Subject: Driverless counterbalanced forklift for our rental fleet

We rent trucks to warehouses by the month. Customers now ask for a driverless counterbalanced forklift that finds its way by cameras, with nothing fixed to their buildings. Rented trucks get knocked, so one fitter must be able to change a damaged side panel in half an hour. We would take 150 a year.

It carries 2,000 kg with the load centre 600 mm from the fork face, on Euro pallets (EN 13698-1) and others. The forks must set themselves anywhere from 400 to 700 mm over their outsides. They must reach 4,400 mm. Many sites have a 2,800 mm ceiling, and there the truck must still raise a pallet 1,400 mm without growing past it. Laden, we want 1.5 m/s travel, 0.25 m/s lift, a stop within 1.5 m of braking, and pallets set down within 15 mm.

Please keep it within 1,400 mm wide, 1,950 mm from tail to fork face, and 5,000 kg without load, for our transporters. It works indoors on smooth concrete at 5 to 40 °C, in two shifts, and must meet ISO 3691-4.

It has to take our pool batteries: 48 V, 630 Ah, 630 A at most, 520 x 960 x 770 mm, 650 kg, with two M10 threads in each 520 mm wide end. They are changed from one side off a trolley whose bed is 262 mm high. Between jobs the truck charges itself from our floor plates, 48 V and 200 A.

We are aiming at a build cost of 60,000 euros. You are a steel fabrication shop, so plan for that: no single tool over 10,000 euros, and nothing longer than a metre fits your milling machine.

**Design reasoning**

Positions: x runs back from the load-wheel axle, y sideways from the middle, z up from the floor.

**1. Keeping 2,000 kg from tipping the truck**

The fork face lies 233 mm ahead of the load axle, so the load acts at 833 mm: 2,000 x 0.833 = 1,666 kg m. For a margin of 1.4, a 4,200 kg truck needs its centre of mass 0.56 m behind the axle (1,666 x 1.4 / 4,200). Adding up the pieces gives about 4,390 kg, with the centre at an estimated 0.65 m.

- The load wheels stand on short legs beside the mast foot. Behind the mast, 300 mm further back, they would add 600 kg m of tipping moment.
- One steered drive wheel stands at x = 1,235. Three wheels always touch the floor, so no axle has to swing.
- The battery gives 650 x 0.68 = 440 kg m. Fourteen steel plates, about 880 kg at 1.19 m, give 1,050. Chassis, drive and pump give the rest.
- The plates are flame-cut and held by tie rods. A cast block would need a pattern and heavy handling. The largest plate weighs about 73 kg and has threads for a lifting eye.

**2. Reaching 4,400 mm under a 2,800 mm ceiling**

The mast stands on a sill at z = 275, with the front safety scanner hung below it. A two-stage mast could have rails of 2,525 mm. With 430 mm of overlap the stroke is 2,095 mm, and the forks reach 77 + 2 x 2,095 = 4,267 mm. That is too low.

So there are three stages with 2,080 mm rails of bought mast profile. Two rams first raise the carriage 1,600 mm through chains, with the frames still down. Two main rams of 1,630 mm stroke then lift the frames. The forks reach 77 + 1,600 + 2 x 1,630 = 4,937 mm.

The main rams stand outside the outer rails. Behind the rails there are only 70 mm to the bulkhead, and the ties that hold the mast cross this space at two heights.

**3. Making the stages move in the right order**

- Free lift: 2 x (2,000 + 310 kg of carriage and forks) x 9.81 = 45 kN. On two 50 mm rods that is 115 bar.
- Main lift: the inner frame adds 220 kg, and the middle frame 245 kg: (2 x 2,530 + 245) x 9.81 = 52 kN. On two 45 mm rods that is 164 bar.

All four rams share one supply, so the free lift moves first without a sequence valve. The main rams give 57 kN at 180 bar, a margin of only 10 %, and the friction of rollers, chains and seals has yet to be taken from it.

At 150 mm/s the free-lift rods take 35 l/min. A 16 cm³ pump gives this at about 2,200 rpm. The main lift needs 52 kN x 0.15 m/s = 7.8 kW of the 14 kW motor.

The most heavily loaded chains carry 2,530 x 9.81 / 2 = 12.4 kN each and break at 66 kN, a factor of 5.3.

**4. Holding the load's moment at full height**

The worst rollers are those between inner and middle frame, 370 mm apart at full lift. The chains pull the inner frame at x = 152, so the load's lever is 985 mm: 19.6 kN x 0.985 / 0.37 / 2 = 26 kN on each roller. The frames' own weight brings it to about 28 kN. The bought rollers are rated at 70 kN static.

Side loads go into greased bronze pads on the roller stubs. Shims set their play, at build and after wear.

**5. Forks that set themselves**

Each fork hangs on its own carrier and slides on two guide bars 390 mm apart. Its cylinder moves it 100 mm in and 110 mm out, so the outside width runs from 350 to 770 mm. Moving both forks the same way gives side shift.

The load presses each slide with 9.8 kN x 0.703 / 0.39 = 17.7 kN. With the upright load and the fork's own weight on top, the cylinder's 15.8 kN moves it up to a friction of about 0.3. Greased bronze should stay well below that.

A 60 mm ram tilts the fork frame. The load needs 19.6 kN x 0.791 / 0.39 = 40 kN, and the ram pushes 51 kN at 180 bar.

The carriage stops above the sill, so the forks hang 346 mm below their carriers. Such forks are made to order, and we still have to ask whether you will stock them.

**6. Driving, steering and stopping**

- Traction: 27 N m x 24 gives about 600 N m at the 343 mm wheel, or 3.5 kN. Rolling at 2 % of 6,390 kg takes 1.3 kN. At 568 deg/s the truck runs 1.7 m/s.
- Steering on the spot: at the gearbox's limit of 25 kN, with friction 0.5 and a 35 mm mean arm, it needs 438 N m. The gearmotor and ring gear give 420 N m steadily and 840 N m at peak.
- Braking: laden, the drive wheel carries about (4,390 x 0.65 - 1,666) / 1.235 = 960 kg, only 15 % of the weight. To stop on it alone within 1.5 m from 1.7 m/s takes 0.098 g, so a friction of 0.098 / 0.15 = 0.65, which is too much to count on. Each load wheel therefore has a 400 N m brake, together 800 / 0.1425 = 5.6 kN. With the drive wheel at its grip I estimate 0.13 g, which stops the truck in 1.13 m from 1.7 m/s.
- A switch on the carriage allows full speed only beside its cam, with the forks' tops between about 330 and 700 mm. At full height the same braking could tip the truck forward: the load alone gives 2,000 x 4.94 x 0.13 = 1,280 kg m, and only 4,390 x 0.65 - 1,666 = 1,190 holds it back. Off the cam, the safety controller therefore holds the truck to a creep of 0.2 m/s. Laden at full height, the centre of mass lies 1,190 / 6,390 = 0.186 m behind the axle and an estimated 2.6 m up, so it must rise 0.186² / (2 x 2.6) = 6.7 mm before the truck tips. Even a dead stop from 0.2 m/s lifts it by no more than 0.2² / (2 x 9.81) = 2.0 mm. The mast's bending takes some of this margin, so it has to be calculated, and then the creep is to be tested.

**7. The pool battery and the floor plates**

The battery sets the bay: a side opening of 560 x 850 mm, with conveyor rollers whose tops are at 262 mm. Guides with sloped ends lead it in. A latch, screwed into the battery's own M10 threads, presses it onto rubber buffers. A collector with sprung contacts hangs under the base plate for the charging plates. All branches at their peaks draw 604 A, close to the battery's 630 A.

**8. Seeing and being stopped**

Two scanners in the rear corners look along the flanks, and one between the legs looks forward. An arm over the body carries the navigation camera and a scanner whose curtain slopes down behind the tail. Four stop buttons act on a safety controller, which removes drive torque and drops brakes, valves and contactors.

**9. Large frames without a large mill**

The chassis is S355 plate, cut by laser or flame, located by tabs and welded. This serves the cost aim and needs no tool. Holes that must agree across a weldment are drilled afterwards from jigs. The wheel-axle bores are cut in line after welding, with a boring bar set up on the chassis, which is too long for the mill. The mast's pins and screws pass through upright slots, so it settles on its sill.

The side covers, lid and hoods are vacuum-formed ABS; the rear cover is rolled steel sheet. Injection tools of that size would break the 10,000 euro limit. A side cover stands on two pegs and is held by three screws under the lid, which comes off first.

**Making**

- Plates, ties and brackets: cut, bent where needed, welded.
- Stubs, bosses, spacers, sheaves: turned. Ring gear and pinion: turned and hobbed.
- Guide bars and bronze slides: sawn and milled, 800 mm at most.
- Bought: battery, motors, gearbox, wheels, rams, pump, valves, rails, rollers, chains, forks, sensors, controllers.

**Assembly and service**

1. Weld, drill and paint the chassis. Fit load wheels and low sensors.
2. Build the drive unit aside and lower it onto its webs.
3. Stack the counterweight; fit tank, pump and valves.
4. Slide the mast frames together from the foot; fit rams, yoke, chains and carriage.
5. Crane the mast onto its sill and bolt it. Hang the forks and fit the arm.
6. Fit electrics, side covers, battery, rear covers and lid.

Hoses lie in split clamps, so they change with their ends on.

**Check against the brief**

- 2,000 kg at 600 mm: the chains carry it as calculated, the rams only before friction; if that uses up their margin, they need thicker rods. To be tested: the stability, and the carriage plate beside the tilt ram's window, where I estimate 240 N/mm² in S355. Every lift repeats that stress, so the plate's fatigue life must be worked out first, and the plate thickened if it falls short.
- Euro pallets: met; 100 x 45 mm forks enter the 227 x 100 mm openings. For other pallets we need their openings from you.
- Fork setting 400 to 700 mm: met, 350 to 770.
- Reach 4,400 mm: met, 4,937.
- 1,400 mm of lift under 2,800 mm: met, 1,600 mm with the truck about 2,500 mm high.
- Travel and lift speed: met by calculation, 1.7 and 0.30 m/s against 1.5 and 0.25.
- Stop within 1.5 m: 1.13 m estimated, to be tested.
- Set-down within 15 mm: to be tested.
- Finding its way by cameras, with nothing fixed to buildings: not shown. Camera and computers are drawn; the navigation software has to be chosen and proved.
- Width: met, 1,246 mm of 1,400 over the stop buttons, which stand 23 mm proud and can be knocked. That stays open: each needs a guard or a dish 23 mm deeper.
- Tail to fork face: met, 1,733 mm of 1,950.
- Mass: designed for 4,200 kg; adding up the pieces gives about 4,390, which is 610 below your 5,000. To be weighed.
- Battery and trolley: met in size. The 520 x 770 mm end passes the 560 x 850 mm opening, and the rollers match the trolley's 262 mm. The latch's holes are assumed until you tell us where the M10 threads sit.
- Floor plates: to be tested. The collector takes 200 A, but its contacts hang 37 mm above the floor, so the plates' height must be agreed.
- Two shifts at 40 °C: to be tested. There are 18 litres of oil, two fans and no oil cooler. The oil's heat and the battery's energy per shift need a sum beforehand; if the oil runs too hot, a cooler goes in.
- ISO 3691-4: to be tested. Between the forks the front scanner sees only about 30 degrees to each side, and less when they are set close together. The truck therefore travels with the forks level and their tops at 350 mm. A Euro pallet hangs 100 mm lower, at 250 mm, and the scanner's window ends at 165 mm, which leaves room for the forks' sag. The view then opens to about 64 degrees to each side, where the legs bound it. Below about 330 mm the cam of the carriage's switch ends, and the truck only creeps. The view is to be tested, also with pallets that hang deeper.
- Panel in half an hour: to be tested. Six lid screws and three panel screws come out, and the panel's buttons are unplugged.
- 60,000 euros and 150 a year: not costed, nor are the shop's hours per truck worked out; both come before release. Plate weldments, stacked counterweight, formed covers and bought drives serve it.
- Tool and milling limits: no milled piece exceeds a metre; tools not costed, so the forming moulds need quotes.

The forks' travel height and the creep speed both protect people near the truck, so we will not release it to you until they are tested.

design.py (build123d, millimetres) builds the pieces and their assembly, and ends with product, the parts list, where each made piece names the folder of its shop programs. Its other words: bodies: what moves as one, the first standing still; joins: how the copies of a body hold; joints: a tree, each at 0 in the pose drawn; stops: copies that meet at the end of a range; loops: pins that close a linkage; couples: gears, screws, belts and cables; followers: pushed along until they touch; rolls: how it runs on the floor; cables: drawn only; order: each copy with the way it comes from, and how far; show: about six seconds of the product at work; along: threaded on before the wire is fixed; carries: the load of its use; yearly: how many are made in a year; spec: the ratings, loads, sizes and flows of such a product; drives: what moves each axis; tools: tool points with their payload; unit: two parts of one bought reducer or screw; tolerances: datums, sizes and fits that matter, by piece. Part 1 of 6:

FILE: design.py
"""Driverless counterbalanced forklift: 2,000 kg, three-stage mast with full free lift, one steered drive wheel."""
import functools
import math

from build123d import *


# x = 0 is the load axle and the forks point to -x. Of a pair, copy 1 is on the -y side.
SIDES = (-1, 1)
UP, DOWN, AHEAD, BACK, NEAR, FAR = (0, 0, 1), (0, 0, -1), (-1, 0, 0), (1, 0, 0), (0, -1, 0), (0, 1, 0)

# Chassis
HALF_WIDTH = 600
PLATE = 20
BASE_Z, BASE_T = 75, 30
FLOOR_Z = BASE_Z + BASE_T
BODY_X, SEAM_X, TAIL_X = 215, 1237, 1500
CORNER_X, TAIL_Y = 1271, 330
FRAME_Y, FRAME_TOP = 500, 1350
LEDGE_Z = 135
SKIN_Z = LEDGE_Z + PLATE + 1
BULKHEAD_X, BULKHEAD_TOP = 230, 1460
BAY_WALL_X, ROOF_Z, ROOF_T = 980, 1110, 10
WING_T = 12
WING_X = BODY_X - WING_T
DUCT_Y, DUCT_Z = 435, 1200  # where hoses and cables leave the body
DUCT_D, DUCT_RUN, LOW_DUCT_Z, APRON_HOLE_YS = 50, 90, 200, (-380, -145, 0, 145, 380)
LID_BAR_XS, LID_BAR_T, PILLAR_Y = (400, 640, 880), 20, 470
PILLARS = [(x, s * PILLAR_Y) for x in LID_BAR_XS for s in SIDES]
TAB_L, TAB_H, TAB_Y, TAB_ZS, WEB_TAB_X, LEG_TAB_Z = 80, 15, 300, (185, 1000), 1080, 225  # tabs and slots locate the plates for welding
LASER_PLAY, FLAME_PLAY, FLAME_SLOT = 0.3, 1, 36
LEAD_IN, DOWEL_L, DOWEL_FIT = 1, 40, 0.03  # a dowel's holes are reamed this much under and over its size
MAST_DOWEL_D, MAST_SLOT_W, MAST_SLOT_RUN = 20, 24, 6  # upright slots in the bulkhead let the welded mast settle on its sill
DRAIN_HOLES = [(1160, 545), (1200, 545)]
COLLECTOR, COLLECTOR_POSTS, COLLECTOR_HOLES, COLLECTOR_T = (330, -200), (-22, 22), (-80, 80), 30  # meets the charging plates in the floor

# Legs and load wheels
WHEEL_D, WHEEL_W, HUB_D = 285, 100, 220
AXLE_D, AXLE_Z = 40, WHEEL_D / 2
LEG_Y, LEG_T, POST_Y, CHEEK_T = 450, 25, 565, 15
WHEEL_Y = (LEG_Y + POST_Y) / 2
WHEEL_BEARING_D, WHEEL_BEARING_W = 90, 23  # 6308
LEG_BOTTOM, POST_X, POST_TOP = 80, 131, 1390
FENDER_T, FENDER_R, FENDER_GAP, FENDER_SLOPE = 6, 20, 149, 31
BOSS_D, BOSS_SPIGOT, CHEEK_SCREW_Z, AXLE_BORE = 85, 75, 200, AXLE_D + 0.05
POST_HOLES, FENDER_HOLE = [(190, 1300), (190, 1370)], (27, 560)
KEEPER_T, KEEPER_PITCH = 8, 50
WHEEL_SHIMS, SHIM_RING_T = 2, 1  # at each side of a wheel, more or fewer to suit the welded gap
WHEEL_SPACER_L = (POST_Y - LEG_Y - WHEEL_W) / 2 - WHEEL_SHIMS * SHIM_RING_T - 0.1
WHEEL_BRAKE_RS, WHEEL_BRAKE_PCD, WHEEL_BRAKE_ANGLES, DISC_ZS, DISC_LUGS = (60, 95), 160, (-25, 25, 75), (-20, -2), 6
WHEEL_BRAKE_HOLES = [(WHEEL_BRAKE_PCD / 2 * math.cos(math.radians(a)), WHEEL_BRAKE_PCD / 2 * math.sin(math.radians(a))) for a in WHEEL_BRAKE_ANGLES]
WHEEL_BRAKE_THREADS = sorted({(x, s * y) for x, y in WHEEL_BRAKE_HOLES for s in SIDES})  # it fits either side
PHOTOCELL_HOLES = [(-15, 195), (-15, 222)]
SILL_T, APRON_X = 25, 125

# Battery bay
BATTERY_X, BATTERY_L, BATTERY_W, BATTERY_Z, BATTERY_H = 683.5, 520, 960, 262, 770
BATTERY_LID = BATTERY_Z + BATTERY_H - 50
BAY_ROLLER_D, BAY_ROLLER_AXLE, BAY_RAIL_T, BAY_RAIL_PITCH = 50, 12, 10, 238
BAY_ROLLER_YS = [-440, -220, 0, 220, 440]
BAY_GUIDE_Z, BAY_GUIDE_W, BAY_GUIDE_T, BAY_LEAD = 420, 35, 25, (15, 60)
BAY_OPENING, BAY_NOSE_X, BAY_NOSE_D = (405, 965, 240, 1090), 592, 24
BAY_WALL_HOLES = [(-480, 975), (-405, 1035), (-210, 1035)]
LATCH_T, LATCH_HOLES, LATCH_PAD = 15, [(460, 858), (460, 960)], (380, 403, 849, 969)
BUFFER_D, BUFFER_H, BUFFER_SQUEEZE, BUFFER_XS, BUFFER_Z = 50, 20, 2, (480, 890), 700  # the battery's end stop
BAY_STOP_Y = BATTERY_W / 2 + BUFFER_H - BUFFER_SQUEEZE
POST_AT, POLE_PITCH, BMS_Y = (490, 65), 42, 0  # the battery's terminals and its signal plug
PLUG_X, PLUG_Y, PLUG_L, SOCKET_L, SOCKET_H, SOCKET_HOLES = 690, -400, 95, 110, 45, (25, 85)  # under the bay's roof, in reach of the opening

# Counterweight, pump and tank
WEIGHT_T, WEIGHT_Y, LOW_WEIGHTS, HIGH_WEIGHTS = 100, 380, 2, 5
WEIGHT_W, WEIGHT_X = 230, 1005
WEIGHT_TOP = FLOOR_Z + (LOW_WEIGHTS + HIGH_WEIGHTS) * WEIGHT_T
STAND_X, STAND_T, STAND_H, TIE_ROD_PITCH = 1120, 8, 160, 150
STAND_TOP = WEIGHT_TOP + STAND_H
TIE_ROD_L, TIE_ROD_SUNK = 775, 25  # the rods' ends and the room over the tank allow for plates that are rolled over size
TIE_RODS = [(STAND_X + k * TIE_ROD_PITCH / 2, s * WEIGHT_Y) for s in SIDES for k in SIDES]
PUMP_HOLES = [(i * 85, k * 70) for i in SIDES for k in SIDES]
STAND_HOLE, PUMP_L, PUMP_PORT_Y, PUMP_PORT_ZS, PUMP_BOLTS = 104, 135, 48, (-118, -55), [(-20, -26), (20, 26)]
TANK_W, TANK_H, TANK_WALL, TANK_FLOOR_T, TANK_ROOF_T = 220, 460, 6, 20, 8  # filled with 18 litres, of which the rams take 8.3
TANK_TOP = TANK_FLOOR_T + TANK_H + TANK_ROOF_T
TANK_HOLES = [(s * x, y) for x, y in ((TIE_ROD_PITCH / 2, 0), (45, -80)) for s in SIDES]  # a key reaches the first two through the tie rods' holes
FILTER_X, FILTER_D, FILTER_PITCH, FILLER_X, OUTLET_X, PORT_D, PLUG_D = -60, 62, 100, 40, 25, 26, 16  # the ports are threaded M26 x 1.5, the drain M16 x 1.5
VALVE_Z, VALVE_HOLES, GAUGE_PORT = 1010, [(-100, -50), (100, 50)], (24, -44)

# Drive unit
STEER_X, DRIVE_WHEEL_D, DRIVE_WHEEL_W, WELL_D = 1235, 343, 140, 456
DRIVE_Z = DRIVE_WHEEL_D / 2
WEB_Y, WEB_T, DRIVE_PLATE_Z, DRIVE_PLATE_T = 232, 25, 470, 30
MOTOR_Z = DRIVE_PLATE_Z + DRIVE_PLATE_T
DRIVE_SCREW_XS, DRIVE_DOWEL_X = (1040, 1165, 1290, 1415), 1228
DRIVE_SLOT_W, DRIVE_SLOT_RUN, DRIVE_SLOT_DEPTH = 10.2, 6, 22  # the near dowel places the drive plate; the far one, in this slot, only keeps it from turning
SLEW_BORE, SLEW_D, SLEW_H, SLEW_TRACK, SLEW_INNER_PCD, SLEW_OUTER_PCD, SLEW_HOLES = 160, 295, 35, 227.5, 184, 270, 12
SLEW_SPACER_T, SLEW_SPACER_D, SEAT_DEPTH, SPIGOT_H, PILOT_PLAY = 6, 204, 1, 8, 0.04
SLEW_Z = DRIVE_PLATE_Z + SEAT_DEPTH - SLEW_SPACER_T - SLEW_H
MODULE, RING_TEETH, PINION_TEETH, BACKLASH, GEAR_W = 4, 80, 17, 0.25, 30
GEAR_BORE, GEAR_PCD, GEAR_RECESS, GEAR_RECESS_D = 100, 130, 3, 244
GEAR_Z = SLEW_Z + GEAR_RECESS - GEAR_W
MESH, MESH_ANGLE = MODULE * (RING_TEETH + PINION_TEETH) / 2, 225
PINION_X, PINION_Y = STEER_X + MESH * math.cos(math.radians(MESH_ANGLE)), MESH * math.sin(math.radians(MESH_ANGLE))
SHAFT_D, KEY_W, KEY_H, KEY_PLAY = 25, 8, 3.3, 0.03  # DIN 6885
MOTOR_PILOT, MOTOR_PCD, MOTOR_H = 100, 222, 290
STEER_PILOT, STEER_PCD, STEER_FLANGE_T = 80, 130, 12  # the pinion passes through the pilot's bore
BRAKE_D, BRAKE_H, BRAKE_PCD = 148, 55, 132
ENCODER_PCD = 72
HELICAL_RATIO, BEVEL_RATIO, LAYSHAFT_Y = 3.75, 6.4, 105
WHEEL_PCD, WHEEL_FLANGE_Y, WHEEL_WEB = 115, 48, 18

# Mast
RAIL_L, FLANGE_W, FLANGE_T, CHANNEL, RAIL_WEB, RAIL_ROOT = 2080, 76, 17.5, 89, 10, 3
RAIL_HALF = CHANNEL / 2 + FLANGE_T
STAGGER, RAIL_PITCH = 20, 79
OUTER_X, OUTER_Y, FOOT_Z = 98, 382, 275
MIDDLE_X, MIDDLE_Y = OUTER_X - STAGGER, OUTER_Y - RAIL_PITCH
INNER_X, INNER_Y = MIDDLE_X - STAGGER, MIDDLE_Y - RAIL_PITCH
LIFTED, MAIN_STROKE, FREE_STROKE = 95, 1630, 800  # the main rams stand LIFTED out, the free lift at its top
SILL_GAP = 20  # with the rams at their stop the middle frame hangs this far above the sill, and the inner frame twice as far
MIDDLE_Z, INNER_Z = (FOOT_Z + k * (SILL_GAP + LIFTED) for k in (1, 2))
RAILS = [(OUTER_X, OUTER_Y, FOOT_Z), (MIDDLE_X, MIDDLE_Y, MIDDLE_Z), (INNER_X, INNER_Y, INNER_Z)]
ROLLER_D, ROLLER_W, ROLLER_EDGE, ROLLER_BORE, ROLLER_RING_W = 88.5, 33, 2, 35, 28  # 29 mm of it bears: under 900 N/mm2 on the track at 28 kN
MIDDLE_INSET, INNER_INSET = 50, 30  # from a rail's end to its roller; at full lift a stage's rollers are 330 and 370 apart
STUB_D, STUB_L, SPIGOT_D, SPIGOT_L, STUB_BORE = 42, 2, 35, 20, 35.05  # a stub's collar, and its spigot in the pad or plate
PAD_T, PAD_H, CARRIAGE_STOP_H = 32, 60, 15  # blocks in the rails' channels
THRUST_D, THRUST_PILOT, THRUST_PILOT_L, THRUST_SUNK, SIDE_PLAY = 45, 20, 6, 2.5, 0.3  # the shimmed pad on a stub's end
THRUST_T = RAIL_PITCH - RAIL_WEB - PAD_T - STUB_L - ROLLER_RING_W - SHIM_RING_T - SIDE_PLAY
TIE_T, MOUNT_ZS, ANCHOR_TIE_Z, INNER_TIE_Z, HEAD_BAR_T = 60, (300, 1300), 2023, 1450, 15
BEAD_ROOM = 8  # beside a 4 mm fillet weld
CORNER_RELIEF = 3  # where a flame-cut notch takes a flange's edge
OUTER_BACK, OUTER_EDGE = OUTER_X + RAIL_HALF, OUTER_Y + FLANGE_W / 2
MIDDLE_BACK, INNER_BACK = MIDDLE_X + RAIL_HALF, INNER_X + RAIL_HALF
RAM_X, RAM_Y, RAM_Z, RAM_TOP, RAM_D, RAM_ROD, SEAT_T, SEAT_EDGE = 106, 421, 505, 2296, 62, 45, 25, 446
SEAT_WEB_T = 15
RAM_PORT_R, RAM_PORT_ANGLE = 47, 20
RAM_EAR_X, RAM_EAR_Y, RAM_EAR_Z, RAM_EAR_T, SHIM_T = 158, OUTER_EDGE + PLATE / 2, 2282, 10, 1.6
YOKE_T = 50
YOKE_Z = MIDDLE_Z + RAIL_L - YOKE_T
YOKE_SEAT, YOKE_SEAT_H = 60, 180
YOKE_SCREW_X, YOKE_SCREW_PITCH, EYE_BOLT = 165, 30, (212, 375)
YOKE_DOWEL_D, YOKE_DOWEL_X, YOKE_DOWEL_PITCH = 12, 187, 36  # two in each seat keep the top roller from twisting its rail
YOKE_DOWELS = [(YOKE_DOWEL_X, s * MIDDLE_Y + k * YOKE_DOWEL_PITCH / 2) for s in SIDES for k in SIDES]
CHAIN_D, CHAIN_R, SHEAVE_D, SHEAVE_W, SHEAVE_BORE, SHEAVE_PIN, SHEAVE_BEARING_W = 15, 50, 116, 32, 55, 30, 34
SHEAVE_TREAD, SHEAVE_GROOVE = 2 * CHAIN_R - CHAIN_D - 1, 24
ANCHOR_L, ADJUSTER_L = 42, 90  # from the tie to the chain's end pin
ADJUSTER_HEAD, ADJUSTER_THREAD = 30, 150
HOSE_D, LIFT_HOSE_D, MAST_CABLE_D = 12, 14, 10  # DN6 and DN8
HOSE_R, PULLEY_D, PULLEY_W, PULLEY_GROOVE, GROOVE_PITCH = 60, 132, 38, 15, 17
PULLEY_TREAD = 2 * HOSE_R - PULLEY_GROOVE
YOKE_PIN_X, YOKE_PIN_Z, YOKE_LUG_T, YOKE_LUG_YS = 202, 2350, 15, (153, 242)
YOKE_SET_WAY = (-math.sqrt(0.5), math.sqrt(0.5), 0)  # a yoke lug's set screw lies above the pin, where the lug carries least
YOKE_PULLEY_Y = YOKE_LUG_YS[0] + YOKE_LUG_T + PULLEY_W / 2 + 0.5
FREE_X, FREE_Y, FREE_D, FREE_ROD, FREE_TOP, HEAD_Z, EYE_H = 88, 92, 68, 50, 1580, 2450, 30
FREE_PORT_W, FREE_PORT_H, FREE_PORT_Z, FREE_PORT_END = 28, 24, 18, 156
FREE_Z, FREE_CHAIN_Y, FREE_PULLEY_Y, EAR_X = INNER_Z + TIE_T, 135, 47, 150
EAR_FLOAT = 4  # a free-lift ram stands on its foot alone; its ear slides on a dowel, this far over the tie
GUARD_T, GUARD_H, GUARD_GAP, GUARD_SCREW_Y = 15, 85, 2, 15  # the chain guard
TWIN_W, TWIN_T, TWIN_H, TWIN_PITCH, TWIN_SEAT = 46, 20, 30, 24, 6  # the split clamps that hold hoses to the mast
RISER_X, ANCHOR_BACK, RAIL_CLAMP_Y, RAIL_CLAMP_Z, CLAMP_BLOCK_T = FREE_X + HOSE_R, 275, -390, 1830, 15
FOOT_CLAMP_Z, CLAMP_POST_W, CLAMP_POST_T = 700, 30, 12  # the clamps that anchor the hoses at the inner frame's foot
DROP_X, DROP_Y = ANCHOR_BACK + TWIN_T / 2, 188
CLAMP_X, CLAMP_Y, CLAMP_Z, CLAMP_W, CLAMP_PITCH = 292, 160, 1930, 56, 30

# Carriage and forks
PIN_D, BUSH_D, PIN_END = 25, 28, 4
ROLLER_PLATE_Y, ROLLER_PLATE_T, CARRIAGE_Z, CARRIAGE_ROLLER_ZS = 157, 25, 2090, (2150, 2520)
JIG_HOLES = [(10, 2200), (10, 2460)]  # hold the roller plates for boring and welding
FACE_X, FACE_T = -55, 25
FACE_BACK = FACE_X + FACE_T
PIVOT_X, TILT_ROD_X, TILT_BASE_X, TILT_CHEEK_Y, TILT_CHEEK_T = -42, -50, 100, 41, 10  # the rod's pin runs clear between the cheeks wherever the fork frame floats
WINDOW_ZS, WINDOW_ARCH, WINDOW_CROWN_R, WINDOW_R = (2111, 2208), 7, 100, 16  # the tilt ram's window in the carriage plate
BELLY_H, BELLY_Y = 10, 110  # the plate is deeper under that window
TILT_EYE_END, TILT_EYE_HALF = 33, 36  # 20 mm of metal behind the pin
TILT_KEEPER_T, TILT_KEEPER_PITCH = 4, 40  # its screw in the cheek lies ahead of the pin, where the eye carries nothing
TILT_PORT_Y, TILT_PORT_H, ELBOW_X, ELBOW_TOP = 14, 47, 22, 2247  # where the tilt hoses end on the barrel and on the valve
LUG_GAP, LUG_HALF = ROLLER_PLATE_T + 4, 30
ANCHOR_Z, ANCHOR_T = 2150, 40
GUIDE_X, GUIDE_T, GUIDE_H, GUIDE_L, GUIDE_ZS = -130, 55, 100, 800, (2155, 2545)
GUIDE_BACK, GUIDE_MID = GUIDE_X + GUIDE_T, sum(GUIDE_ZS) / 2
TILT_Z, PIVOT_Z = GUIDE_ZS
SLOT_NECK, SLOT_LIP, SLOT_H, SLOT_T, SLIDE_PLAY = 24, 13, 46, 20, 0.25
SLIDER_L, SLIDER_H, SLIDER_SCREW_Y, SLIDER_DOWEL_Y, GREASE_Y = 120, 34, 28, 48, 45
SLIDE_FLOAT, SHOE_PLAY, SHOE_H, SHOE_RISE = 3, 1, 30, 43  # one of a fork's two slides floats in its slot; the lower is screwed on above the fork's hook
FORK_W, FORK_T, FORK_L, FORK_BACK, FORK_Z, FORK_TOP, FORK_Y, TIP_L, TIP_T = 100, 45, 1150, -188, 1822, 2600, 225, 113, 36
FORK_END = FORK_BACK - FORK_T - FORK_L + TIP_L
TIP_SCREW_Y, CARRIER_T, CARRIER_W, CABLE_WAY = 30, 25, 140, 8
CARRIER_H, LIP_T, LIP_H, LIP_ANGLE, LOCK_NOTCH = 407, 16, 13, 20, 17  # ISO 2328 class 2
HOOK_T, HOOK_H, HOOK_W, HOOK_PLAY, LOCK_X = 38, 25, 80, 1.5, 9
CARRIER_TOP = FORK_TOP - HOOK_H
SLIDE_GAP = GUIDE_X - FORK_BACK - CARRIER_T
SLIDER_SCREW_ZS = (TILT_Z + SHOE_RISE, PIVOT_Z)
SHIFT_X, SHIFT_Z, SHIFT_IN, SHIFT_OUT, SHIFT_BORE, SHIFT_ROD = -108, 112, 100, 110, 40, 22
SHIFT_PORTS, SHIFT_LUG_T, SHIFT_LUG_HALF = (22, 290), 25, 24
LEVEL_HOLES = [(-32, 2190), (-32, 2206)]
SWITCH_X, SWITCH_Z, SWITCH_W, SWITCH_L, SWITCH_PITCH, SWITCH_FOOT = -42, 2250, 26, 62, 40, 6  # on the far roller plate
CAM_Y, CAM_Z, CAM_T, CAM_W, CAM_L = 230, 900, 20, 30, 370  # on the far inner rail's front flange; the switch is beside it with the forks' tops from 330 to 700
BOX_X, BOX_Y, BOX_Z, BOX_PITCH = -103, -200, 2648, 56
HEEL_X, HEEL_BACK, HEEL_Y, HEEL_Z, HEEL_T = -140, -56, 122, 1852, 5  # seen from the front scanner, it lies within the far fork's shank
HEEL_FLANGE_X, HEEL_TOP = -178, 2260
HEEL_HOLES = [(x, z) for x in (-100, -80) for z in (1865, 1945, 2020)]
LOAD_SENSOR_XS, LOAD_SENSOR_T, LOAD_SENSOR_TOP = (-128, -72), 18, 2035
COLUMN_X, COLUMN_Y, COLUMN_Z, COLUMN_L, COLUMN_A, COLUMN_B, COLUMN_RISE = 5, -86, 1690, 550, 50, 30, 335
COLUMN_HOLES = [(s * 14, z) for s in SIDES for z in range(1821, 2005, 26)]
CAMERA_H, CAMERA_SUNK, CAMERA_YS, CAMERA_HEADS = 58, 7, (-60, 12), [(-7, -29), (4, -16)]  # it passes 20 mm beside the front scanner
SLEEVE_Z, SLEEVE_L, SLEEVE_A, SLEEVE_B, SLEEVE_WALL, CAMERA_PITCH = 2095, 120, 70, 50, 4, 26
LINER_L, LINER_LIP, LINER_PLAY = 25, 5, 0.25
DOG_D, DOG_L = 16, 17
COLUMN_STOP_ZS = (SLEEVE_Z - LINER_LIP - COLUMN_RISE - DOG_D / 2, SLEEVE_Z + SLEEVE_L + LINER_LIP + DOG_D / 2)
CARRIAGE_VALVE_Z, CARRIAGE_VALVE_T, CARRIAGE_VALVE_HOLES = 2225, 35, [(-45, 2385), (45, 2240)]
CARRIAGE_BOX_Y, CARRIAGE_BOX_ZS, CARRIAGE_BOX_W = -46, (2235, 2310), 40  # on the valve's back
CARRIAGE_BOX_HOLES = [(CARRIAGE_BOX_Y, z - 10 * s) for s, z in zip(SIDES, CARRIAGE_BOX_ZS)]

# Covers
WALL, DRAFT, COVER_DEPTH, COVER_TOP = 4, 3, 80, 1465
EASE = 0.9  # a formed edge's inner radius is less than its outer by this part of the wall
OPENING_X, OPENING_Z, OPENING_W, OPENING_H = 687, 658, 570, 868
DISH_Z, DISH_DEPTH, DISH_SLOPE, STOP_XS = 1405, 9, 40, (312, 1130)
SOCKET_XS, RESET_X, KEY_X, TWIN_X, START_X = (838, 876), 917, 955, 996, 1058
SOUNDER, DISH_HOLE_X, DISH_HOLE_D = (1096, 483), 1174, 18
PANEL_HOLE, CONTROL_DEPTH = 22.5, 40  # IEC 60947-5-1
WASHER_T, COVER_GAP = 1.6, 0.5
PLASTIC_HOLE = 8  # wide for its M6 screw, as the plastic grows with heat
COVER_MID = (BODY_X + 2 + SEAM_X) / 2
COVER_RAIL_L, COVER_RAIL_H, COVER_RAIL_T, COVER_SCREW_XS = 920, 60, 4, (-400, 0, 400)  # a side cover stands on two pegs and is screwed down at its top
PEGS = [(COVER_MID + s * 300, 560) for s in SIDES]
LID_Z, LID_TOP = COVER_TOP + 2, 1557
REAR_X, REAR_T, REAR_R = SEAM_X + 3, 2, 40
REAR_PLAN = [(REAR_X, HALF_WIDTH - 2), (CORNER_X - 3, HALF_WIDTH - 2), (TAIL_X - 6, TAIL_Y)]
REAR_FACE = REAR_PLAN[-1][0]
CORNER_ANGLE = math.degrees(math.atan2(REAR_PLAN[1][1] - TAIL_Y, REAR_FACE - REAR_PLAN[1][0]))
HOOD_Z, HOOD_RISE, HOOD_FALL = 1212, 9.5, 34
STAY_T, STAY_SCREW_ZS, REAR_SCREW_ZS, HOOD_SCREW_Z = 12, (1010, 1080), (250, 400, 1150), 1276
REST_ZS, REST_T = (215, 500, 1150), 10  # the scanner hangs from the lowest
REAR_SCREW_Y = WEB_Y + WEB_T / 2
SCANNER, SCANNER_D, SCANNER_PITCH, SCANNER_H = (1281, 516), 80, 44, 107  # in the corner, from where it looks along the whole flank
FAN_Y, FAN_Z, FAN_W, FAN_T, FAN_PITCH, FAN_BORE = 110, 1170, 120, 38, 105, 115
VENT_W, VENT_PITCH, OUTLET_L, OUTLET_Z, OUTLET_ROWS = 7, 12, 170, 560, 11
FRONT_SCANNER_HOLES, HEIGHT_ENCODER_HOLES = [(85, -35), (85, 35)], [(50, 145), (80, 145)]
WIRE = (10, 140)

# Sensor arm
ARM_Y, BRACKET_T, BRACKET_HOLES = OUTER_EDGE + PLATE, 10, [(x, 2176) for x in (172, 195, 218)]
SPARE_HOLES = [(x, 2185) for x in (256, 296, 337, 364)]
BEAM_X, BEAM_W, BEAM_T, ARM_Z, ARM_T = 350, 56, 25, 2232, 3
ARM_HALF, ARM_RIM, ARM_TOP, ARM_DRAFT = 150, ARM_Z + ARM_T + 1, 2437, 3
ARM_SCREWS, ARM_CLAMP_X, ARM_CLAMP_T = [(BEAM_X - 5, y) for y in (-100, 0, 100)], BEAM_X + 4, 10
ARM_POSTS = [(x, s * 70) for x in (520, 700) for s in SIDES]
AERIALS = [(745, -105), (785, -105)]
ARM_CABLE, HEAD_CABLE, GROMMET_D = (445, -85), (972, 0), 40
RADIO_X, RADIO_PITCH = 610, 110
ARM_BOX_X, ARM_BOX_Y, ARM_BOX_PITCH, ARM_BOX_H = 465, 10, 60, 40
ARM_BOX_HOLES = [(ARM_BOX_X, ARM_BOX_Y + s * ARM_BOX_PITCH / 2) for s in SIDES]
VISOR_X, VISOR_L, VISOR_ANGLE, CAMERA_ALONG, CAMERA_HOLE_Y, LENS_Y = 1172, 90, 58, 50, 30, 60
SENSOR_X, SENSOR_Z, SENSOR_W, SENSOR_ANGLE, SENSOR_THREADS, SENSOR_SLOT = 1092, 2148, 110, 43, (-8, 28), 8
SENSOR_HOLES = [(SENSOR_X + along * math.cos(math.radians(SENSOR_ANGLE)), SENSOR_Z + along * math.sin(math.radians(SENSOR_ANGLE))) for along in SENSOR_THREADS]
HANGER_XS = (1030, 1070)
LAMP_Y, LAMP_ANGLE = -200, 25
ARM_LIGHT, ARM_LIGHT_L, REAR_LIGHT, REAR_LIGHT_L = (955, 2272), 270, (1408, 1332), 200

# Electrical plate: x and y, length over the ears, width, height, and rows of terminals (capitals are studs, the others keyed plugs)
DECK_X, DECK_L, DECK_W, DECK_T = 630, 630, 650, 8
DECK_Z = ROOF_Z + ROOF_T + DECK_T
DECK_SCREWS = [(x, s * 312) for x in (545, 745) for s in SIDES]
BATTERY_HOLE, FRONT_HOLE, CHARGE_HOLE = (700, 65), (283, 0), (283, COLLECTOR[1])
ROOF_HOLES = [BATTERY_HOLE, FRONT_HOLE, CHARGE_HOLE]
EAR_T, PLUG_H = 5, 10
UNITS = {
    "Motor controller": ([(850, -215), (850, 30)], 170, 190, 75, "B- can stop key key2 B+ / S- can2 stop2 encoder valve S+ / U V W"),
    "Steering controller": ([(850, 205)], 170, 130, 50, "B- can stop key B+ / motor"),
    "Main fuse": ([(590, -215)], 110, 160, 35, "PUMP+ CHARGE+ DRIVE+ B+ SMALL+ / CHARGE- PUMP- B- DRIVE- SMALL-"),
    "Main contactor": ([(705, -255), (705, -160), (705, -65)], 110, 90, 90, "IN coil mirror OUT"),
    "Key relay": ([(640, 298)], 150, 44, 45, "IN+ / IN- / OUT+ / key / panel"),
    "Converter": ([(650, 210)], 170, 120, 60, "IN+ IN- out"),
    "Fuse box": ([(590, -75)], 110, 110, 40, "vehicle vision plc relay / fan1 fan2 switch / in arm mast"),
    "Terminal block": ([(590, 50)], 110, 110, 40, "arm stop net2 net1 / mast can / feed1 feed2"),
    "Computer": ([(425, -250), (425, -110)], 200, 125, 65, "battery charge can power net"),
    "Safety controller": ([(425, 15)], 200, 100, 95, "front height legs relay outputs / stop1 strip rear1 rear2 stop2 / mirror stop pressure encoder angle / power feed mast net"),
    "Network switch": ([(425, 115)], 200, 75, 45, "service vehicle vision / plc / power arm mast"),
}
BOARD_X, BOARD_Y, BOARD_L, BOARD_W, BOARD_T, STANDOFF_H = 425, 240, 180, 100, 2.4, 10
CHANNELS = ("near_wheel", "far_wheel", "brake", "contactors", "diverter", "sounder", "light1", "light2")
BOARD_OUTPUTS, BOARD_INPUTS = [(18 * k - 63, 38) for k in range(len(CHANNELS))], [(-60, -38), (10, -38)]
BOARD_HOLES = [(i * (BOARD_L / 2 - 5), k * (BOARD_W / 2 - 5)) for i in SIDES for k in SIDES]

# Grease nipple, DIN 71412 A
GREASE_NIPPLE_D = 6  # thread, major diameter
GREASE_NIPPLE_DEEP = 5.5  # length of the thread
GREASE_NIPPLE_AF = 7  # hexagon, across flats
GREASE_NIPPLE_BODY = 3  # height of the hexagon
GREASE_NIPPLE_ANGLE = 0  # the head's lean from the thread's axis
GREASE_NIPPLE_Z = 3  # height at which the head's axis leaves the thread's
GREASE_NIPPLE_OUT = 0  # along the head's axis to its foot
GREASE_NIPPLE_HEAD = 6.5  # diameter of the head's bead, which the coupler grips

# Metric threads: pitch, clearance hole, cap head, key
THREADS = {3: (0.5, 3.4, 5.5, 2.5), 4: (0.7, 4.5, 7, 3), 5: (0.8, 5.5, 8.5, 4), 6: (1, 6.6, 10, 5), 8: (1.25, 9, 13, 6), 10: (1.5, 11, 16, 8), 12: (1.75, 13.5, 18, 10), 16: (2, 17.5, 24, 14), 20: (2.5, 22, 30, 17)}
CIRCLIPS = {25: (23.9, 1.3, 1.2, 3, 4.4), 30: (28.6, 1.6, 1.5, 3.5, 5)}  # DIN 471: groove, its width, thickness, back, lugs
ON = (Align.CENTER, Align.CENTER, Align.MIN)
UNDER = (Align.CENTER, Align.CENTER, Align.MAX)
CUT = Mode.SUBTRACT
SUNK = 0.3  # a countersunk head lies this far under the face


# ---------------------------------------------------------------- shapes that recur

def sin(degrees):
    return math.sin(math.radians(degrees))


def cos(degrees):
    return math.cos(math.radians(degrees))


def tan(degrees):
    return math.tan(math.radians(degrees))


def aim(at, way, across=None):
    """A place at a point, with its z axis along way."""
    return Plane(origin=at, x_dir=across, z_dir=way).location


def ring_of(pcd, count, start=0):
    return [(pcd / 2 * cos(start + 360 * k / count), pcd / 2 * sin(start + 360 * k / count)) for k in range(count)]


def clearance(d):
    return THREADS[d][1] / 2


def outline(*corners):
    """A flat shape through corners (x, y) or (x, y, radius)."""
    with BuildSketch() as shape:
        Polygon(*[c[:2] for c in corners], align=None)
        for x, y, radius in (c for c in corners if len(c) > 2):
            fillet(shape.vertices().sort_by_distance((x, y, 0))[0], radius)
    return shape.sketch


def symmetric(*corners):
    """The same, given by its half at y > 0."""
    return outline(*corners, *[(c[0], -c[1], *c[2:]) for c in corners[::-1]])


def rectangle(x0, x1, y0, y1, radius=0):
    return outline(*[(x, y, radius) if radius else (x, y) for x, y in ((x0, y0), (x1, y0), (x1, y1), (x0, y1))])


def strip(path, t, r):
    """The section of bent sheet: one face runs along path, the metal lies t to its left, with r inside each bend."""
    points = [Vector(p) for p in path]
    ways = [(b - a).normalized() for a, b in zip(points, points[1:])]
    lefts = [Vector(-w.Y, w.X) for w in ways]
    near, far = [path[0]], [tuple(points[0] + lefts[0] * t)[:2]]
    for k in range(1, len(path) - 1):
        mitre = (lefts[k - 1] + lefts[k]) * (t / (1 + lefts[k - 1].dot(lefts[k])))
        inside = ways[k - 1].cross(ways[k]).Z > 0
        near.append((*path[k], r + t * inside))
        far.append((*tuple(points[k] + mitre)[:2], r + t * (not inside)))
    return outline(*near, path[-1], tuple(points[-1] + lefts[-1] * t)[:2], *far[::-1])


def section(*corners):
    """Half the section of a round piece, (radius, z), ready to revolve about z."""
    return Plane.XZ * outline(*corners)


def tapped(d, depth):
    """A blind tapped hole under z = 0: the thread, its core hole and the drill's point."""
    pitch = THREADS[d][0]
    core = round(d - pitch, 1) / 2
    with BuildPart() as hole:
        revolve(section((0, 0), (d / 2, 0), (d / 2, -depth), (core, -depth), (core, -depth - 3 * pitch), (0, -depth - 3 * pitch - core / tan(59))), Axis.Z)
    return hole.part


def reamed(d, depth):
    """A blind dowel hole under z = 0, with the drill's point."""
    with BuildPart() as hole:
        revolve(section((0, 0), (d / 2, 0), (d / 2, -depth), (0, -depth - d / 2 / tan(59))), Axis.Z)
    return hole.part


def pin_hole(d, t, lead=LEAD_IN):
    """Through a plate from z = 0 to t, with a lead-in at each end."""
    with BuildPart() as hole:
        revolve(section((0, 0), (d / 2 + lead, 0), (d / 2, lead), (d / 2, t - lead), (d / 2 + lead, t), (0, t)), Axis.Z)
    return hole.part


def keyed_plug():
    """A lead's plug in its socket, standing on z = 0; the rib is its key."""
    with BuildPart() as plug:
        revolve(section((0, 0), (7.5, 0), (7.5, 6), (6, 6), (5, PLUG_H), (0, PLUG_H)), Axis.Z)
        Box(8.5, 3, 8, align=(Align.MIN, Align.CENTER, Align.MIN))
    return plug.part


def tab_slot(t, play):
    """For a tab that runs along y."""
    return rectangle(-play, t + play, -TAB_L / 2 - play, TAB_L / 2 + play)


def teeth(count):
    """Involute teeth of 20 degrees, one of them on +x."""
    pitch = MODULE * count / 2
    base, tip, root = pitch * cos(20), pitch + MODULE, pitch - 1.25 * MODULE

    def half_angle(r):
        roll = math.acos(min(base / r, 1))
        return 90 / count + math.degrees(tan(20) - math.radians(20) - math.tan(roll) + roll - BACKLASH / 2 / pitch)

    def polar(r, angle):
        return r * cos(angle), r * sin(angle)

    low = max(base, root)
    with BuildSketch() as gear:
        with BuildLine():
            for turn in (360 * k / count for k in range(count)):
                for s in SIDES:
                    ThreePointArc(*[polar(r, turn + s * half_angle(r)) for r in (low, (low + tip) / 2, tip)])
                    if low > root:
                        Line(polar(root, turn + s * half_angle(low)), polar(low, turn + s * half_angle(low)))
                ThreePointArc(*[polar(tip, turn + s * half_angle(tip)) for s in (-1, 0, 1)])
                ThreePointArc(*[polar(root, turn + a) for a in (half_angle(low), 180 / count, 360 / count - half_angle(low))])
        make_face()
        if low > root:
            fillet([v for v in gear.vertices() if math.hypot(v.X, v.Y) < root + 0.01], 0.45 * MODULE)
    return gear.sketch


def keyed(play=0.0):
    """A hub's bore with its keyway toward +x; less play, the shaft with its key."""
    with BuildSketch() as shaft:
        Circle((SHAFT_D - play) / 2)
        Rectangle(SHAFT_D / 2 + KEY_H - 10 * play, KEY_W - play, align=(Align.MIN, Align.CENTER))
    return shaft.sketch


def fender_z(x, gap=FENDER_GAP):
    """The height of the leg's slope at x; it passes gap above the axle."""
    return AXLE_Z + (gap + x * sin(FENDER_SLOPE)) / cos(FENDER_SLOPE)


# ---------------------------------------------------------------- chassis
# Level plates are drawn in x and y, lengthwise ones in x and z, crosswise ones in y and z.

def make_base_plate():
    with BuildPart() as plate:
        extrude(symmetric((BODY_X, HALF_WIDTH), (CORNER_X, HALF_WIDTH, 20), (TAIL_X, TAIL_Y, 20)), BASE_T)
        for s in SIDES:  # a tab lies against one side of its slot, and is welded in the room beside it
            extrude(Pos(BAY_WALL_X, s * TAB_Y) * tab_slot(FLAME_SLOT, FLAME_PLAY), BASE_T, mode=CUT)
            extrude(Pos(WEB_TAB_X, s * WEB_Y) * Rot(0, 0, s * 90) * tab_slot(FLAME_SLOT, FLAME_PLAY), BASE_T, mode=CUT)
        with Locations((STEER_X, 0)):
            Hole(WELL_D / 2)  # the drive wheel swings in it
        with Locations(*TIE_RODS):
            Hole(20 / 2)
        with Locations(*[(x, s * y) for x, y in DRAIN_HOLES for s in SIDES]):
            Hole(18 / 2)
        with Locations(COLLECTOR):
            with Locations(*[(0, y) for y in COLLECTOR_POSTS]):
                Hole(25 / 2)
            with Locations(*[(0, y) for y in COLLECTOR_HOLES]):
                Hole(8 / 2)
    return plate.part


def make_side_frame():
    with BuildPart() as plate:  # cut away low at the rear for the scanner's beam
        extrude(outline((BODY_X, FLOOR_Z), (1040, FLOOR_Z), (1040, LEDGE_Z), (SEAM_X, LEDGE_Z), (SEAM_X, FRAME_TOP, 20), (BODY_X, FRAME_TOP)), PLATE)
        extrude(rectangle(*BAY_OPENING, 12), PLATE, mode=CUT)
        with BuildSketch():
            with Locations((BAY_NOSE_X, BAY_OPENING[3])):
                SlotCenterToCenter(10, BAY_NOSE_D, rotation=90)
        extrude(amount=PLATE)
        for z in TAB_ZS:
            extrude(Pos(BODY_X, z) * tab_slot(BULKHEAD_X + PLATE - BODY_X, LASER_PLAY), PLATE, mode=CUT)
        extrude(Pos(BAY_WALL_X, TAB_ZS[0]) * tab_slot(PLATE, LASER_PLAY), PLATE, mode=CUT)
        with Locations(*[aim((COVER_MID + x, FRAME_TOP, PLATE / 2), FAR) for x in COVER_SCREW_XS]):
            add(tapped(6, 15), mode=CUT)
    return plate.part


def make_bulkhead():
    with BuildPart() as plate:
        extrude(rectangle(-FRAME_Y, FRAME_Y, FLOOR_Z, BULKHEAD_TOP), PLATE)
        for z in TAB_ZS:
            extrude(rectangle(-FRAME_Y - TAB_H, FRAME_Y + TAB_H, z - TAB_L / 2, z + TAB_L / 2), PLATE)
        for y in (-LEG_Y, LEG_Y - LEG_T):
            extrude(Pos(y, LEG_TAB_Z) * tab_slot(LEG_T, LASER_PLAY), PLATE, mode=CUT)
        with BuildSketch():
            with Locations(*[(s * DUCT_Y, DUCT_Z) for s in SIDES]):
                SlotCenterToCenter(DUCT_RUN, DUCT_D, rotation=90)
            with Locations((0, LOW_DUCT_Z)):
                Circle(DUCT_D / 2)
            for z, dowel in zip(MOUNT_ZS, (MAST_DOWEL_D + LASER_PLAY, MAST_SLOT_W)):  # the lower dowel centres the mast, the upper only leads it onto its screws
                with Locations((0, z + TIE_T / 2)):
                    SlotCenterToCenter(MAST_SLOT_RUN, dowel, rotation=90)
                    with GridLocations(2 * OUTER_Y, 1, 2, 1):
                        SlotCenterToCenter(MAST_SLOT_RUN, MAST_SLOT_W, rotation=90)
        extrude(amount=PLATE, mode=CUT)
    return plate.part


def make_bay_wall():
    with BuildPart() as plate:
        extrude(rectangle(-FRAME_Y, FRAME_Y, FLOOR_Z, ROOF_Z), PLATE)
        extrude(rectangle(-FRAME_Y - TAB_H, FRAME_Y + TAB_H, TAB_ZS[0] - TAB_L / 2, TAB_ZS[0] + TAB_L / 2), PLATE)
        for s in SIDES:
            extrude(rectangle(s * TAB_Y - TAB_L / 2, s * TAB_Y + TAB_L / 2, FLOOR_Z - TAB_H, FLOOR_Z), PLATE)
        with Locations(*[(s * REAR_SCREW_Y, z) for s in SIDES for z in STAY_SCREW_ZS]):
            Hole(clearance(6))
        with Locations(*[(y, VALVE_Z + z) for y, z in VALVE_HOLES]):
            Hole(8 / 2)
        with Locations(*BAY_WALL_HOLES):
            Hole(clearance(12))
    return plate.part


def make_bay_roof():
    with BuildPart() as plate:
        extrude(rectangle(BULKHEAD_X + PLATE, BAY_WALL_X + PLATE, -FRAME_Y, FRAME_Y), ROOF_T)
        with Locations(*ROOF_HOLES):
            Hole(DUCT_D / 2)
        with Locations(*DECK_SCREWS, *[(PLUG_X + x, PLUG_Y) for x in SOCKET_HOLES]):
            Hole(8 / 2)
    return plate.part


def make_cover_pillar():
    length = LID_TOP - WALL - LID_BAR_T - ROOF_Z - ROOF_T
    with BuildPart() as pillar:
        Cylinder(10, length, align=ON)
        with Locations((0, 0, length)):
            add(tapped(6, 17), mode=CUT)
    return pillar.part


def make_ledge():
    (_, edge), corner, _ = REAR_PLAN
    inside, (x, y) = FRAME_Y + PLATE, (SCANNER[0] - SCANNER_D / 2 - 6, SCANNER[1] + SCANNER_D / 2 + 6)
    with BuildPart() as plate:  # its end reaches round the scanner
        extrude(outline((BODY_X, inside), (x, inside), (x, y, 20), (corner[0] + (edge - y) / tan(CORNER_ANGLE), y, 5), (*corner, REAR_R), (BODY_X, edge)), PLATE)
        with Locations(*PEGS):
            Hole((10 - DOWEL_FIT) / 2)
    return plate.part


def make_corner_rest():
    """Backs the rear cover's free corner; the lowest carries the scanner."""
    (corner, side), gap = REAR_PLAN[1], REAR_T + 0.5
    x, y = corner - gap * tan(CORNER_ANGLE / 2), side - gap
    with BuildPart() as plate:
        extrude(outline((SEAM_X, FRAME_Y), (x + (y - FRAME_Y) / tan(CORNER_ANGLE), FRAME_Y, 5), (x, y, REAR_R - gap), (REAR_X + 2, y, 3), (SEAM_X, FRAME_Y + PLATE)), REST_T)
        with Locations(SCANNER), GridLocations(SCANNER_PITCH, 1, 2, 1):
            Hole(clearance(6))
    return plate.part


def make_wing():
    with BuildPart() as plate:
        extrude(outline((LEG_Y, LEG_BOTTOM), (HALF_WIDTH - 2, LEG_BOTTOM), (HALF_WIDTH - 2, LID_Z), (563, LID_TOP, 45), (LEG_Y, LID_TOP, 5)), WING_T)
    return plate.part


def make_side_post():
    nose = -FENDER_GAP
    with BuildPart() as plate:
        extrude(outline((nose + 13, LEG_BOTTOM), (WING_X, LEG_BOTTOM), (WING_X, COVER_TOP), (POST_X + 22, COVER_TOP, 8), (POST_X, COVER_TOP - 22, 8), (POST_X, fender_z(POST_X), FENDER_R + FENDER_T), (nose, fender_z(nose), FENDER_R), (nose, FLOOR_Z)), PLATE)
        with Locations((168, 1423)):
            Hole(20)  # crane hook
        with Locations((0, AXLE_Z)):
            Hole(BOSS_SPIGOT / 2 + LASER_PLAY)
        with Locations((0, CHEEK_SCREW_Z), *POST_HOLES):
            Hole(6 / 2)
    return plate.part


def make_leg_cheek():
    nose, gap = -141, FENDER_GAP - 6
    with BuildPart() as plate:
        extrude(outline((nose + 8, LEG_BOTTOM + 2), (WING_X, LEG_BOTTOM + 2), (WING_X, fender_z(-nose, gap)), (-nose, fender_z(-nose, gap), 15), (nose, fender_z(nose, gap), 20), (nose, FLOOR_Z)), CHEEK_T)
        with Locations((0, AXLE_Z)):
            Hole(BOSS_D / 2 + LASER_PLAY)
        with Locations((0, CHEEK_SCREW_Z)):
            Hole(clearance(6))
    return plate.part


def make_axle_boss():
    """Passes through the cheek, seats with its shoulder on the post, and is bored in line with the inner leg after welding."""
    bore, spigot, length = AXLE_BORE / 2, BOSS_SPIGOT / 2, PLATE + CHEEK_T
    with BuildPart() as boss:
        revolve(section((bore + LEAD_IN, 0), (spigot - 1, 0), (spigot, 1), (spigot, PLATE), (BOSS_D / 2, PLATE), (BOSS_D / 2, length - 1), (BOSS_D / 2 - 1, length), (bore + LEAD_IN, length), (bore, length - LEAD_IN), (bore, LEAD_IN)), Axis.Z)
    return boss.part


def make_fender():
    with BuildPart() as fender:
        extrude(strip([(-FENDER_GAP, FLOOR_Z), (-FENDER_GAP, fender_z(-FENDER_GAP)), (POST_X, fender_z(POST_X)), (POST_X, POST_TOP)], FENDER_T, FENDER_R), POST_Y + PLATE - LEG_Y)
        x, y = FENDER_HOLE
        with Locations(*[aim((x, fender_z(x), z), (-sin(FENDER_SLOPE), cos(FENDER_SLOPE), 0)) for z in (y - LEG_Y, POST_Y + PLATE - y)]):
            Cylinder(4, 4 * FENDER_T, mode=CUT)
    return fender.part


def make_inner_leg():
    with BuildPart() as plate:
        extrude(outline((-50, LEG_BOTTOM + 5, 30), (BODY_X, LEG_BOTTOM + 5), (BODY_X, FLOOR_Z), (BULKHEAD_X, FLOOR_Z), (BULKHEAD_X, 345), (50, 345, 20), (-50, 190, 30)), LEG_T)
        extrude(rectangle(BULKHEAD_X, BULKHEAD_X + TAB_H, LEG_TAB_Z - TAB_L / 2, LEG_TAB_Z + TAB_L / 2), LEG_T)
        with Locations((0, AXLE_Z)):
            add(pin_hole(AXLE_BORE, LEG_T), mode=CUT)
            with Locations((KEEPER_PITCH, 0)):
                Hole(10 / 2)
            with Locations(*WHEEL_BRAKE_HOLES, (WHEEL_BRAKE_PCD / 2, 0)):  # the last is for the brake's lead
                Hole(clearance(10))
        with Locations(*PHOTOCELL_HOLES):
            Hole(4 / 2)
    return plate.part


def make_mast_sill():
    with BuildPart() as plate:
        extrude(rectangle(OUTER_X - RAIL_HALF, BULKHEAD_X, LEG_T - LEG_Y, LEG_Y - LEG_T), SILL_T)
        with Locations(*FRONT_SCANNER_HOLES, *HEIGHT_ENCODER_HOLES):
            Hole(clearance(6))
    return plate.part


def make_apron():
    with BuildPart() as plate:
        extrude(rectangle(LEG_T - LEG_Y, LEG_Y - LEG_T, FLOOR_Z, FOOT_Z - SILL_T), PLATE)
        with BuildSketch():
            with Locations(*[(y, LOW_DUCT_Z) for y in APRON_HOLE_YS]):
                Circle(DUCT_D / 2)
        extrude(amount=PLATE, mode=CUT)
    return plate.part

def make_drive_web():
    """Its holes are drilled after welding, from one jig that lies across both webs."""
    tail = REAR_FACE - REAR_T
    with BuildPart() as plate:
        extrude(outline((BAY_WALL_X + PLATE, FLOOR_Z), (1400, FLOOR_Z), (1400, 170, 10), (tail, 210), (tail, 440), (1455, DRIVE_PLATE_Z), (BAY_WALL_X + PLATE, DRIVE_PLATE_Z)), WEB_T)
        extrude(rectangle(WEB_TAB_X - TAB_L / 2, WEB_TAB_X + TAB_L / 2, FLOOR_Z - TAB_H, FLOOR_Z), WEB_T)
        with Locations(*[aim((x, DRIVE_PLATE_Z, WEB_T / 2), FAR) for x in DRIVE_SCREW_XS]):
            add(tapped(12, 24), mode=CUT)
        with Locations(aim((DRIVE_DOWEL_X, DRIVE_PLATE_Z, WEB_T / 2), FAR)):
            add(reamed(10 - DOWEL_FIT, 22), mode=CUT)
        with Locations(*[aim((tail, z, WEB_T / 2), BACK) for z in REAR_SCREW_ZS[:2]]):
            add(tapped(6, 17), mode=CUT)
    return plate.part


def make_roller_rail():
    seat = BATTERY_Z - BAY_ROLLER_D / 2
    with BuildPart() as plate:
        extrude(rectangle(-FRAME_Y, FRAME_Y, FLOOR_Z, seat + 13), BAY_RAIL_T)
        with BuildSketch():
            with Locations(*[(y, seat + 15.25) for y in BAY_ROLLER_YS]):
                SlotCenterToCenter(30, BAY_ROLLER_AXLE + 0.5, rotation=90)
        extrude(amount=BAY_RAIL_T, mode=CUT)
    return plate.part


def make_battery_guide():
    across, along = BAY_LEAD
    with BuildPart() as bar:  # the battery runs along x = 0, and enters at -y
        extrude(outline((across, -FRAME_Y), (BAY_GUIDE_W, -FRAME_Y), (BAY_GUIDE_W, FRAME_Y), (0, FRAME_Y), (0, along - FRAME_Y)), BAY_GUIDE_T)
    return bar.part


def make_battery_stop():
    """Bars the far opening, and carries the buffers."""
    with BuildPart() as bar:
        extrude(rectangle(*BAY_OPENING[:2], BUFFER_Z - 40, BUFFER_Z + 40), PLATE)
        with Locations(*[(x, BUFFER_Z) for x in BUFFER_XS]):
            Hole(10 / 2)
    return bar.part


def make_battery_buffer():
    with BuildPart() as buffer:
        revolve(section((0, -18), (10 / 2, -18), (10 / 2, 0), (BUFFER_D / 2, 0), (BUFFER_D / 2, BUFFER_H, 3), (0, BUFFER_H)), Axis.Z)
    return buffer.part


def make_battery_latch():
    """Its screws lever it flat over the battery's edge: its pad then bears on the frame, and presses the battery onto the buffers with 3 kN."""
    with BuildPart() as plate:
        extrude(rectangle(378, 484, 837, 981, 12), LATCH_T)
        with Locations(*LATCH_HOLES):
            Hole(clearance(10))
        with Locations((418, LATCH_HOLES[0][1])):
            Hole(9 / 2)
    return plate.part


def make_latch_pad():
    with BuildPart() as pad:
        extrude(rectangle(*LATCH_PAD, 3), FRAME_Y - BATTERY_W / 2 - LATCH_T)
    return pad.part


def weight_slab(shape):
    """With lead-ins for the tie rods, and a thread for a lifting eye over the centre of mass on each face."""
    x, y = (round(v) for v in tuple(shape.center())[:2])
    with BuildPart() as weight:
        extrude(shape, WEIGHT_T)
        with Locations(*[(rod, 0) for rod, _ in TIE_RODS[:2]]):
            add(pin_hole(2 * clearance(20), WEIGHT_T, 3), mode=CUT)
        with Locations((x, y, WEIGHT_T), aim((x, y, 0), DOWN)):
            add(tapped(12, 24), mode=CUT)
    return weight.part


def make_low_counterweight():
    return weight_slab(rectangle(WEIGHT_X, 1225, -WEIGHT_W / 2, WEIGHT_W / 2, 10))  # short, to leave the scanner its corner


def make_counterweight():
    half = WEIGHT_W / 2
    return weight_slab(outline((WEIGHT_X, -half, 10), (1440, -half, 10), (1440, -10, 10), (1335, half, 10), (WEIGHT_X, half, 10)))


def make_stand():
    """Carries the pump on one counterweight and the tank on the other."""
    with BuildPart() as stand:
        extrude(Plane.YZ * strip([(-45, 0), (112, 0), (112, STAND_H), (-105, STAND_H)], STAND_T, 13), 110, both=True)
        with GridLocations(TIE_ROD_PITCH, 1, 2, 1):
            Hole(clearance(20), 2 * STAND_T)
        with Locations((0, 0, STAND_H + 1)):
            Hole(STAND_HOLE / 2, 2 * STAND_T)
            with Locations(*PUMP_HOLES):
                Hole(8 / 2, 2 * STAND_T)
            with Locations(*TANK_HOLES):
                Hole(clearance(8), 2 * STAND_T)
    return stand.part


def make_rear_stay():
    front, cover, hood = BAY_WALL_X + PLATE, REAR_FACE - REAR_T, REAR_FACE - WALL
    with BuildPart() as plate:
        extrude(outline((front, 985), (1040, 985, 20), (cover, 1130), (cover, 1170), (1190, 1170, 30), (1190, HOOD_SCREW_Z - 8, 30), (hood, HOOD_SCREW_Z - 8), (hood, HOOD_SCREW_Z + 8), (1130, 1320, 20), (front, 1105)), STAY_T)
        with Locations(*[aim((front, z, STAY_T / 2), AHEAD) for z in STAY_SCREW_ZS], aim((cover, REAR_SCREW_ZS[2], STAY_T / 2), BACK), aim((hood, HOOD_SCREW_Z, STAY_T / 2), BACK)):
            add(tapped(6, 17), mode=CUT)
    return plate.part


# ---------------------------------------------------------------- load wheels

def brake_lugs(play=0.0):
    """The discs' rim, and the lugs by which the wheel turns them."""
    with BuildSketch() as rim:
        Circle(WHEEL_BRAKE_RS[1] + 2)
        with PolarLocations(WHEEL_BRAKE_RS[1] + 2, DISC_LUGS):
            Rectangle(8 + play, 20 + play)
    return rim.sketch


def make_wheel_hub():
    rim, seat, half, room = HUB_D / 2, WHEEL_BEARING_D / 2 - 0.015, WHEEL_W / 2, WHEEL_BRAKE_RS[1] + 2
    shoulder = half - WHEEL_BEARING_W - 0.3  # the spacer between the bearings leaves them free of end load
    bore = [(seat - 5, shoulder), (seat, shoulder), (seat, half - 1), (seat + 1, half), (58, half)]
    with BuildPart() as hub:  # the brake lies in the deep recess of its inner side
        revolve(section(*bore, (62, half / 2), (rim - 19, half / 2), (rim - 15, half), (rim, half), (rim, -half), (room, -half), (room, 6), (58, 6), *[(r, -z) for r, z in bore[::-1]]), Axis.Z)
        with BuildSketch():
            add(brake_lugs(0.2))
            Circle(room - 1, mode=CUT)
        extrude(amount=-half, mode=CUT)
    return hub.part


def make_wheel_brake():
    (inner, outer), (low, high), leg = WHEEL_BRAKE_RS, DISC_ZS, LEG_Y - WHEEL_Y
    with BuildPart() as brake:  # magnet and springs, and the sleeve and flange that hold the standing discs
        revolve(section((inner, leg), (outer, leg, 1), (outer, low - 0.15), (inner + 5, low - 0.15), (inner + 5, high + 0.15), (outer, high + 0.15), (outer, high + 6), (inner, high + 6)), Axis.Z)
        with Locations(*[(x, y, leg) for x, y in WHEEL_BRAKE_THREADS]):
            Cylinder(10 / 2, 18, align=ON, mode=CUT)
    return brake.part


def make_wheel_brake_discs():
    low, high = DISC_ZS
    with BuildPart() as discs:  # the pack is drawn as one
        extrude(Plane.XY.offset(low) * brake_lugs(), high - low)
        Hole(WHEEL_BRAKE_RS[0] + 6, WHEEL_W)
    return discs.part


def make_tyre_tread():
    with BuildPart() as tread:
        revolve(section((HUB_D / 2, -WHEEL_W / 2), (WHEEL_D / 2, 4 - WHEEL_W / 2, 6), (WHEEL_D / 2, WHEEL_W / 2 - 4, 6), (HUB_D / 2, WHEEL_W / 2)), Axis.Z)
    return tread.part


def make_wheel_axle():
    length = HALF_WIDTH - LEG_Y + LEG_T
    with BuildPart() as axle:
        Cylinder(AXLE_D / 2, length, align=UNDER)
        chamfer(axle.edges().filter_by(GeomType.CIRCLE), 1)
        with Locations((0, 0, 0), aim((0, 0, -length), DOWN)):  # for the keeper's screw, and for a puller
            add(tapped(10, 20), mode=CUT)
    return axle.part


def make_axle_keeper():
    with BuildPart() as plate:
        with BuildSketch():
            with Locations((KEEPER_PITCH / 2, AXLE_Z)):
                SlotCenterToCenter(KEEPER_PITCH, 40)
        extrude(amount=KEEPER_T)
        with Locations((0, AXLE_Z), (KEEPER_PITCH, AXLE_Z)):
            Hole(clearance(10))
    return plate.part


def sleeve(outside, bore, length):
    with BuildPart() as tube:
        Cylinder(outside / 2, length, align=ON)
        Hole(bore / 2)
    return tube.part


def make_bearing_spacer():
    return sleeve(50, AXLE_D + 0.3, WHEEL_W - 2 * WHEEL_BEARING_W)


def make_wheel_spacer():
    return sleeve(50, AXLE_D + 0.3, WHEEL_SPACER_L)


def make_wheel_shim():
    return sleeve(50, AXLE_D + 0.1, SHIM_RING_T)


# ---------------------------------------------------------------- drive unit

def make_drive_plate():
    with BuildPart() as plate:
        extrude(rectangle(1005 - STEER_X, 1450 - STEER_X, -263, 263, 15), DRIVE_PLATE_T)
        Hole(MOTOR_PILOT / 2)  # centres the motor from above and the bearing's spacer from below
        Cylinder(SLEW_SPACER_D / 2 + 1, SEAT_DEPTH, align=ON, mode=CUT)
        with Locations((0, 0, DRIVE_PLATE_T)), Locations(*ring_of(SLEW_INNER_PCD, SLEW_HOLES)):
            CounterSinkHole(clearance(10), 23 / 2, counter_sink_angle=90)
        with Locations(*ring_of(MOTOR_PCD, 4, 45)):
            Hole(10 / 2)
        with Locations(*[(x - STEER_X, s * REAR_SCREW_Y) for x in DRIVE_SCREW_XS for s in SIDES]):
            Hole(clearance(12))
        with Locations((DRIVE_DOWEL_X - STEER_X, -REAR_SCREW_Y)):
            Hole((10 + DOWEL_FIT) / 2)
        with BuildSketch():
            with Locations((DRIVE_DOWEL_X - STEER_X, REAR_SCREW_Y)):
                SlotCenterToCenter(DRIVE_SLOT_RUN, DRIVE_SLOT_W, rotation=90)
        extrude(amount=DRIVE_SLOT_DEPTH, mode=CUT)
        with Locations((PINION_X - STEER_X, PINION_Y)):
            Hole(STEER_PILOT / 2)
            with Locations(*ring_of(STEER_PCD, 4)):
                Hole(8 / 2)
    return plate.part
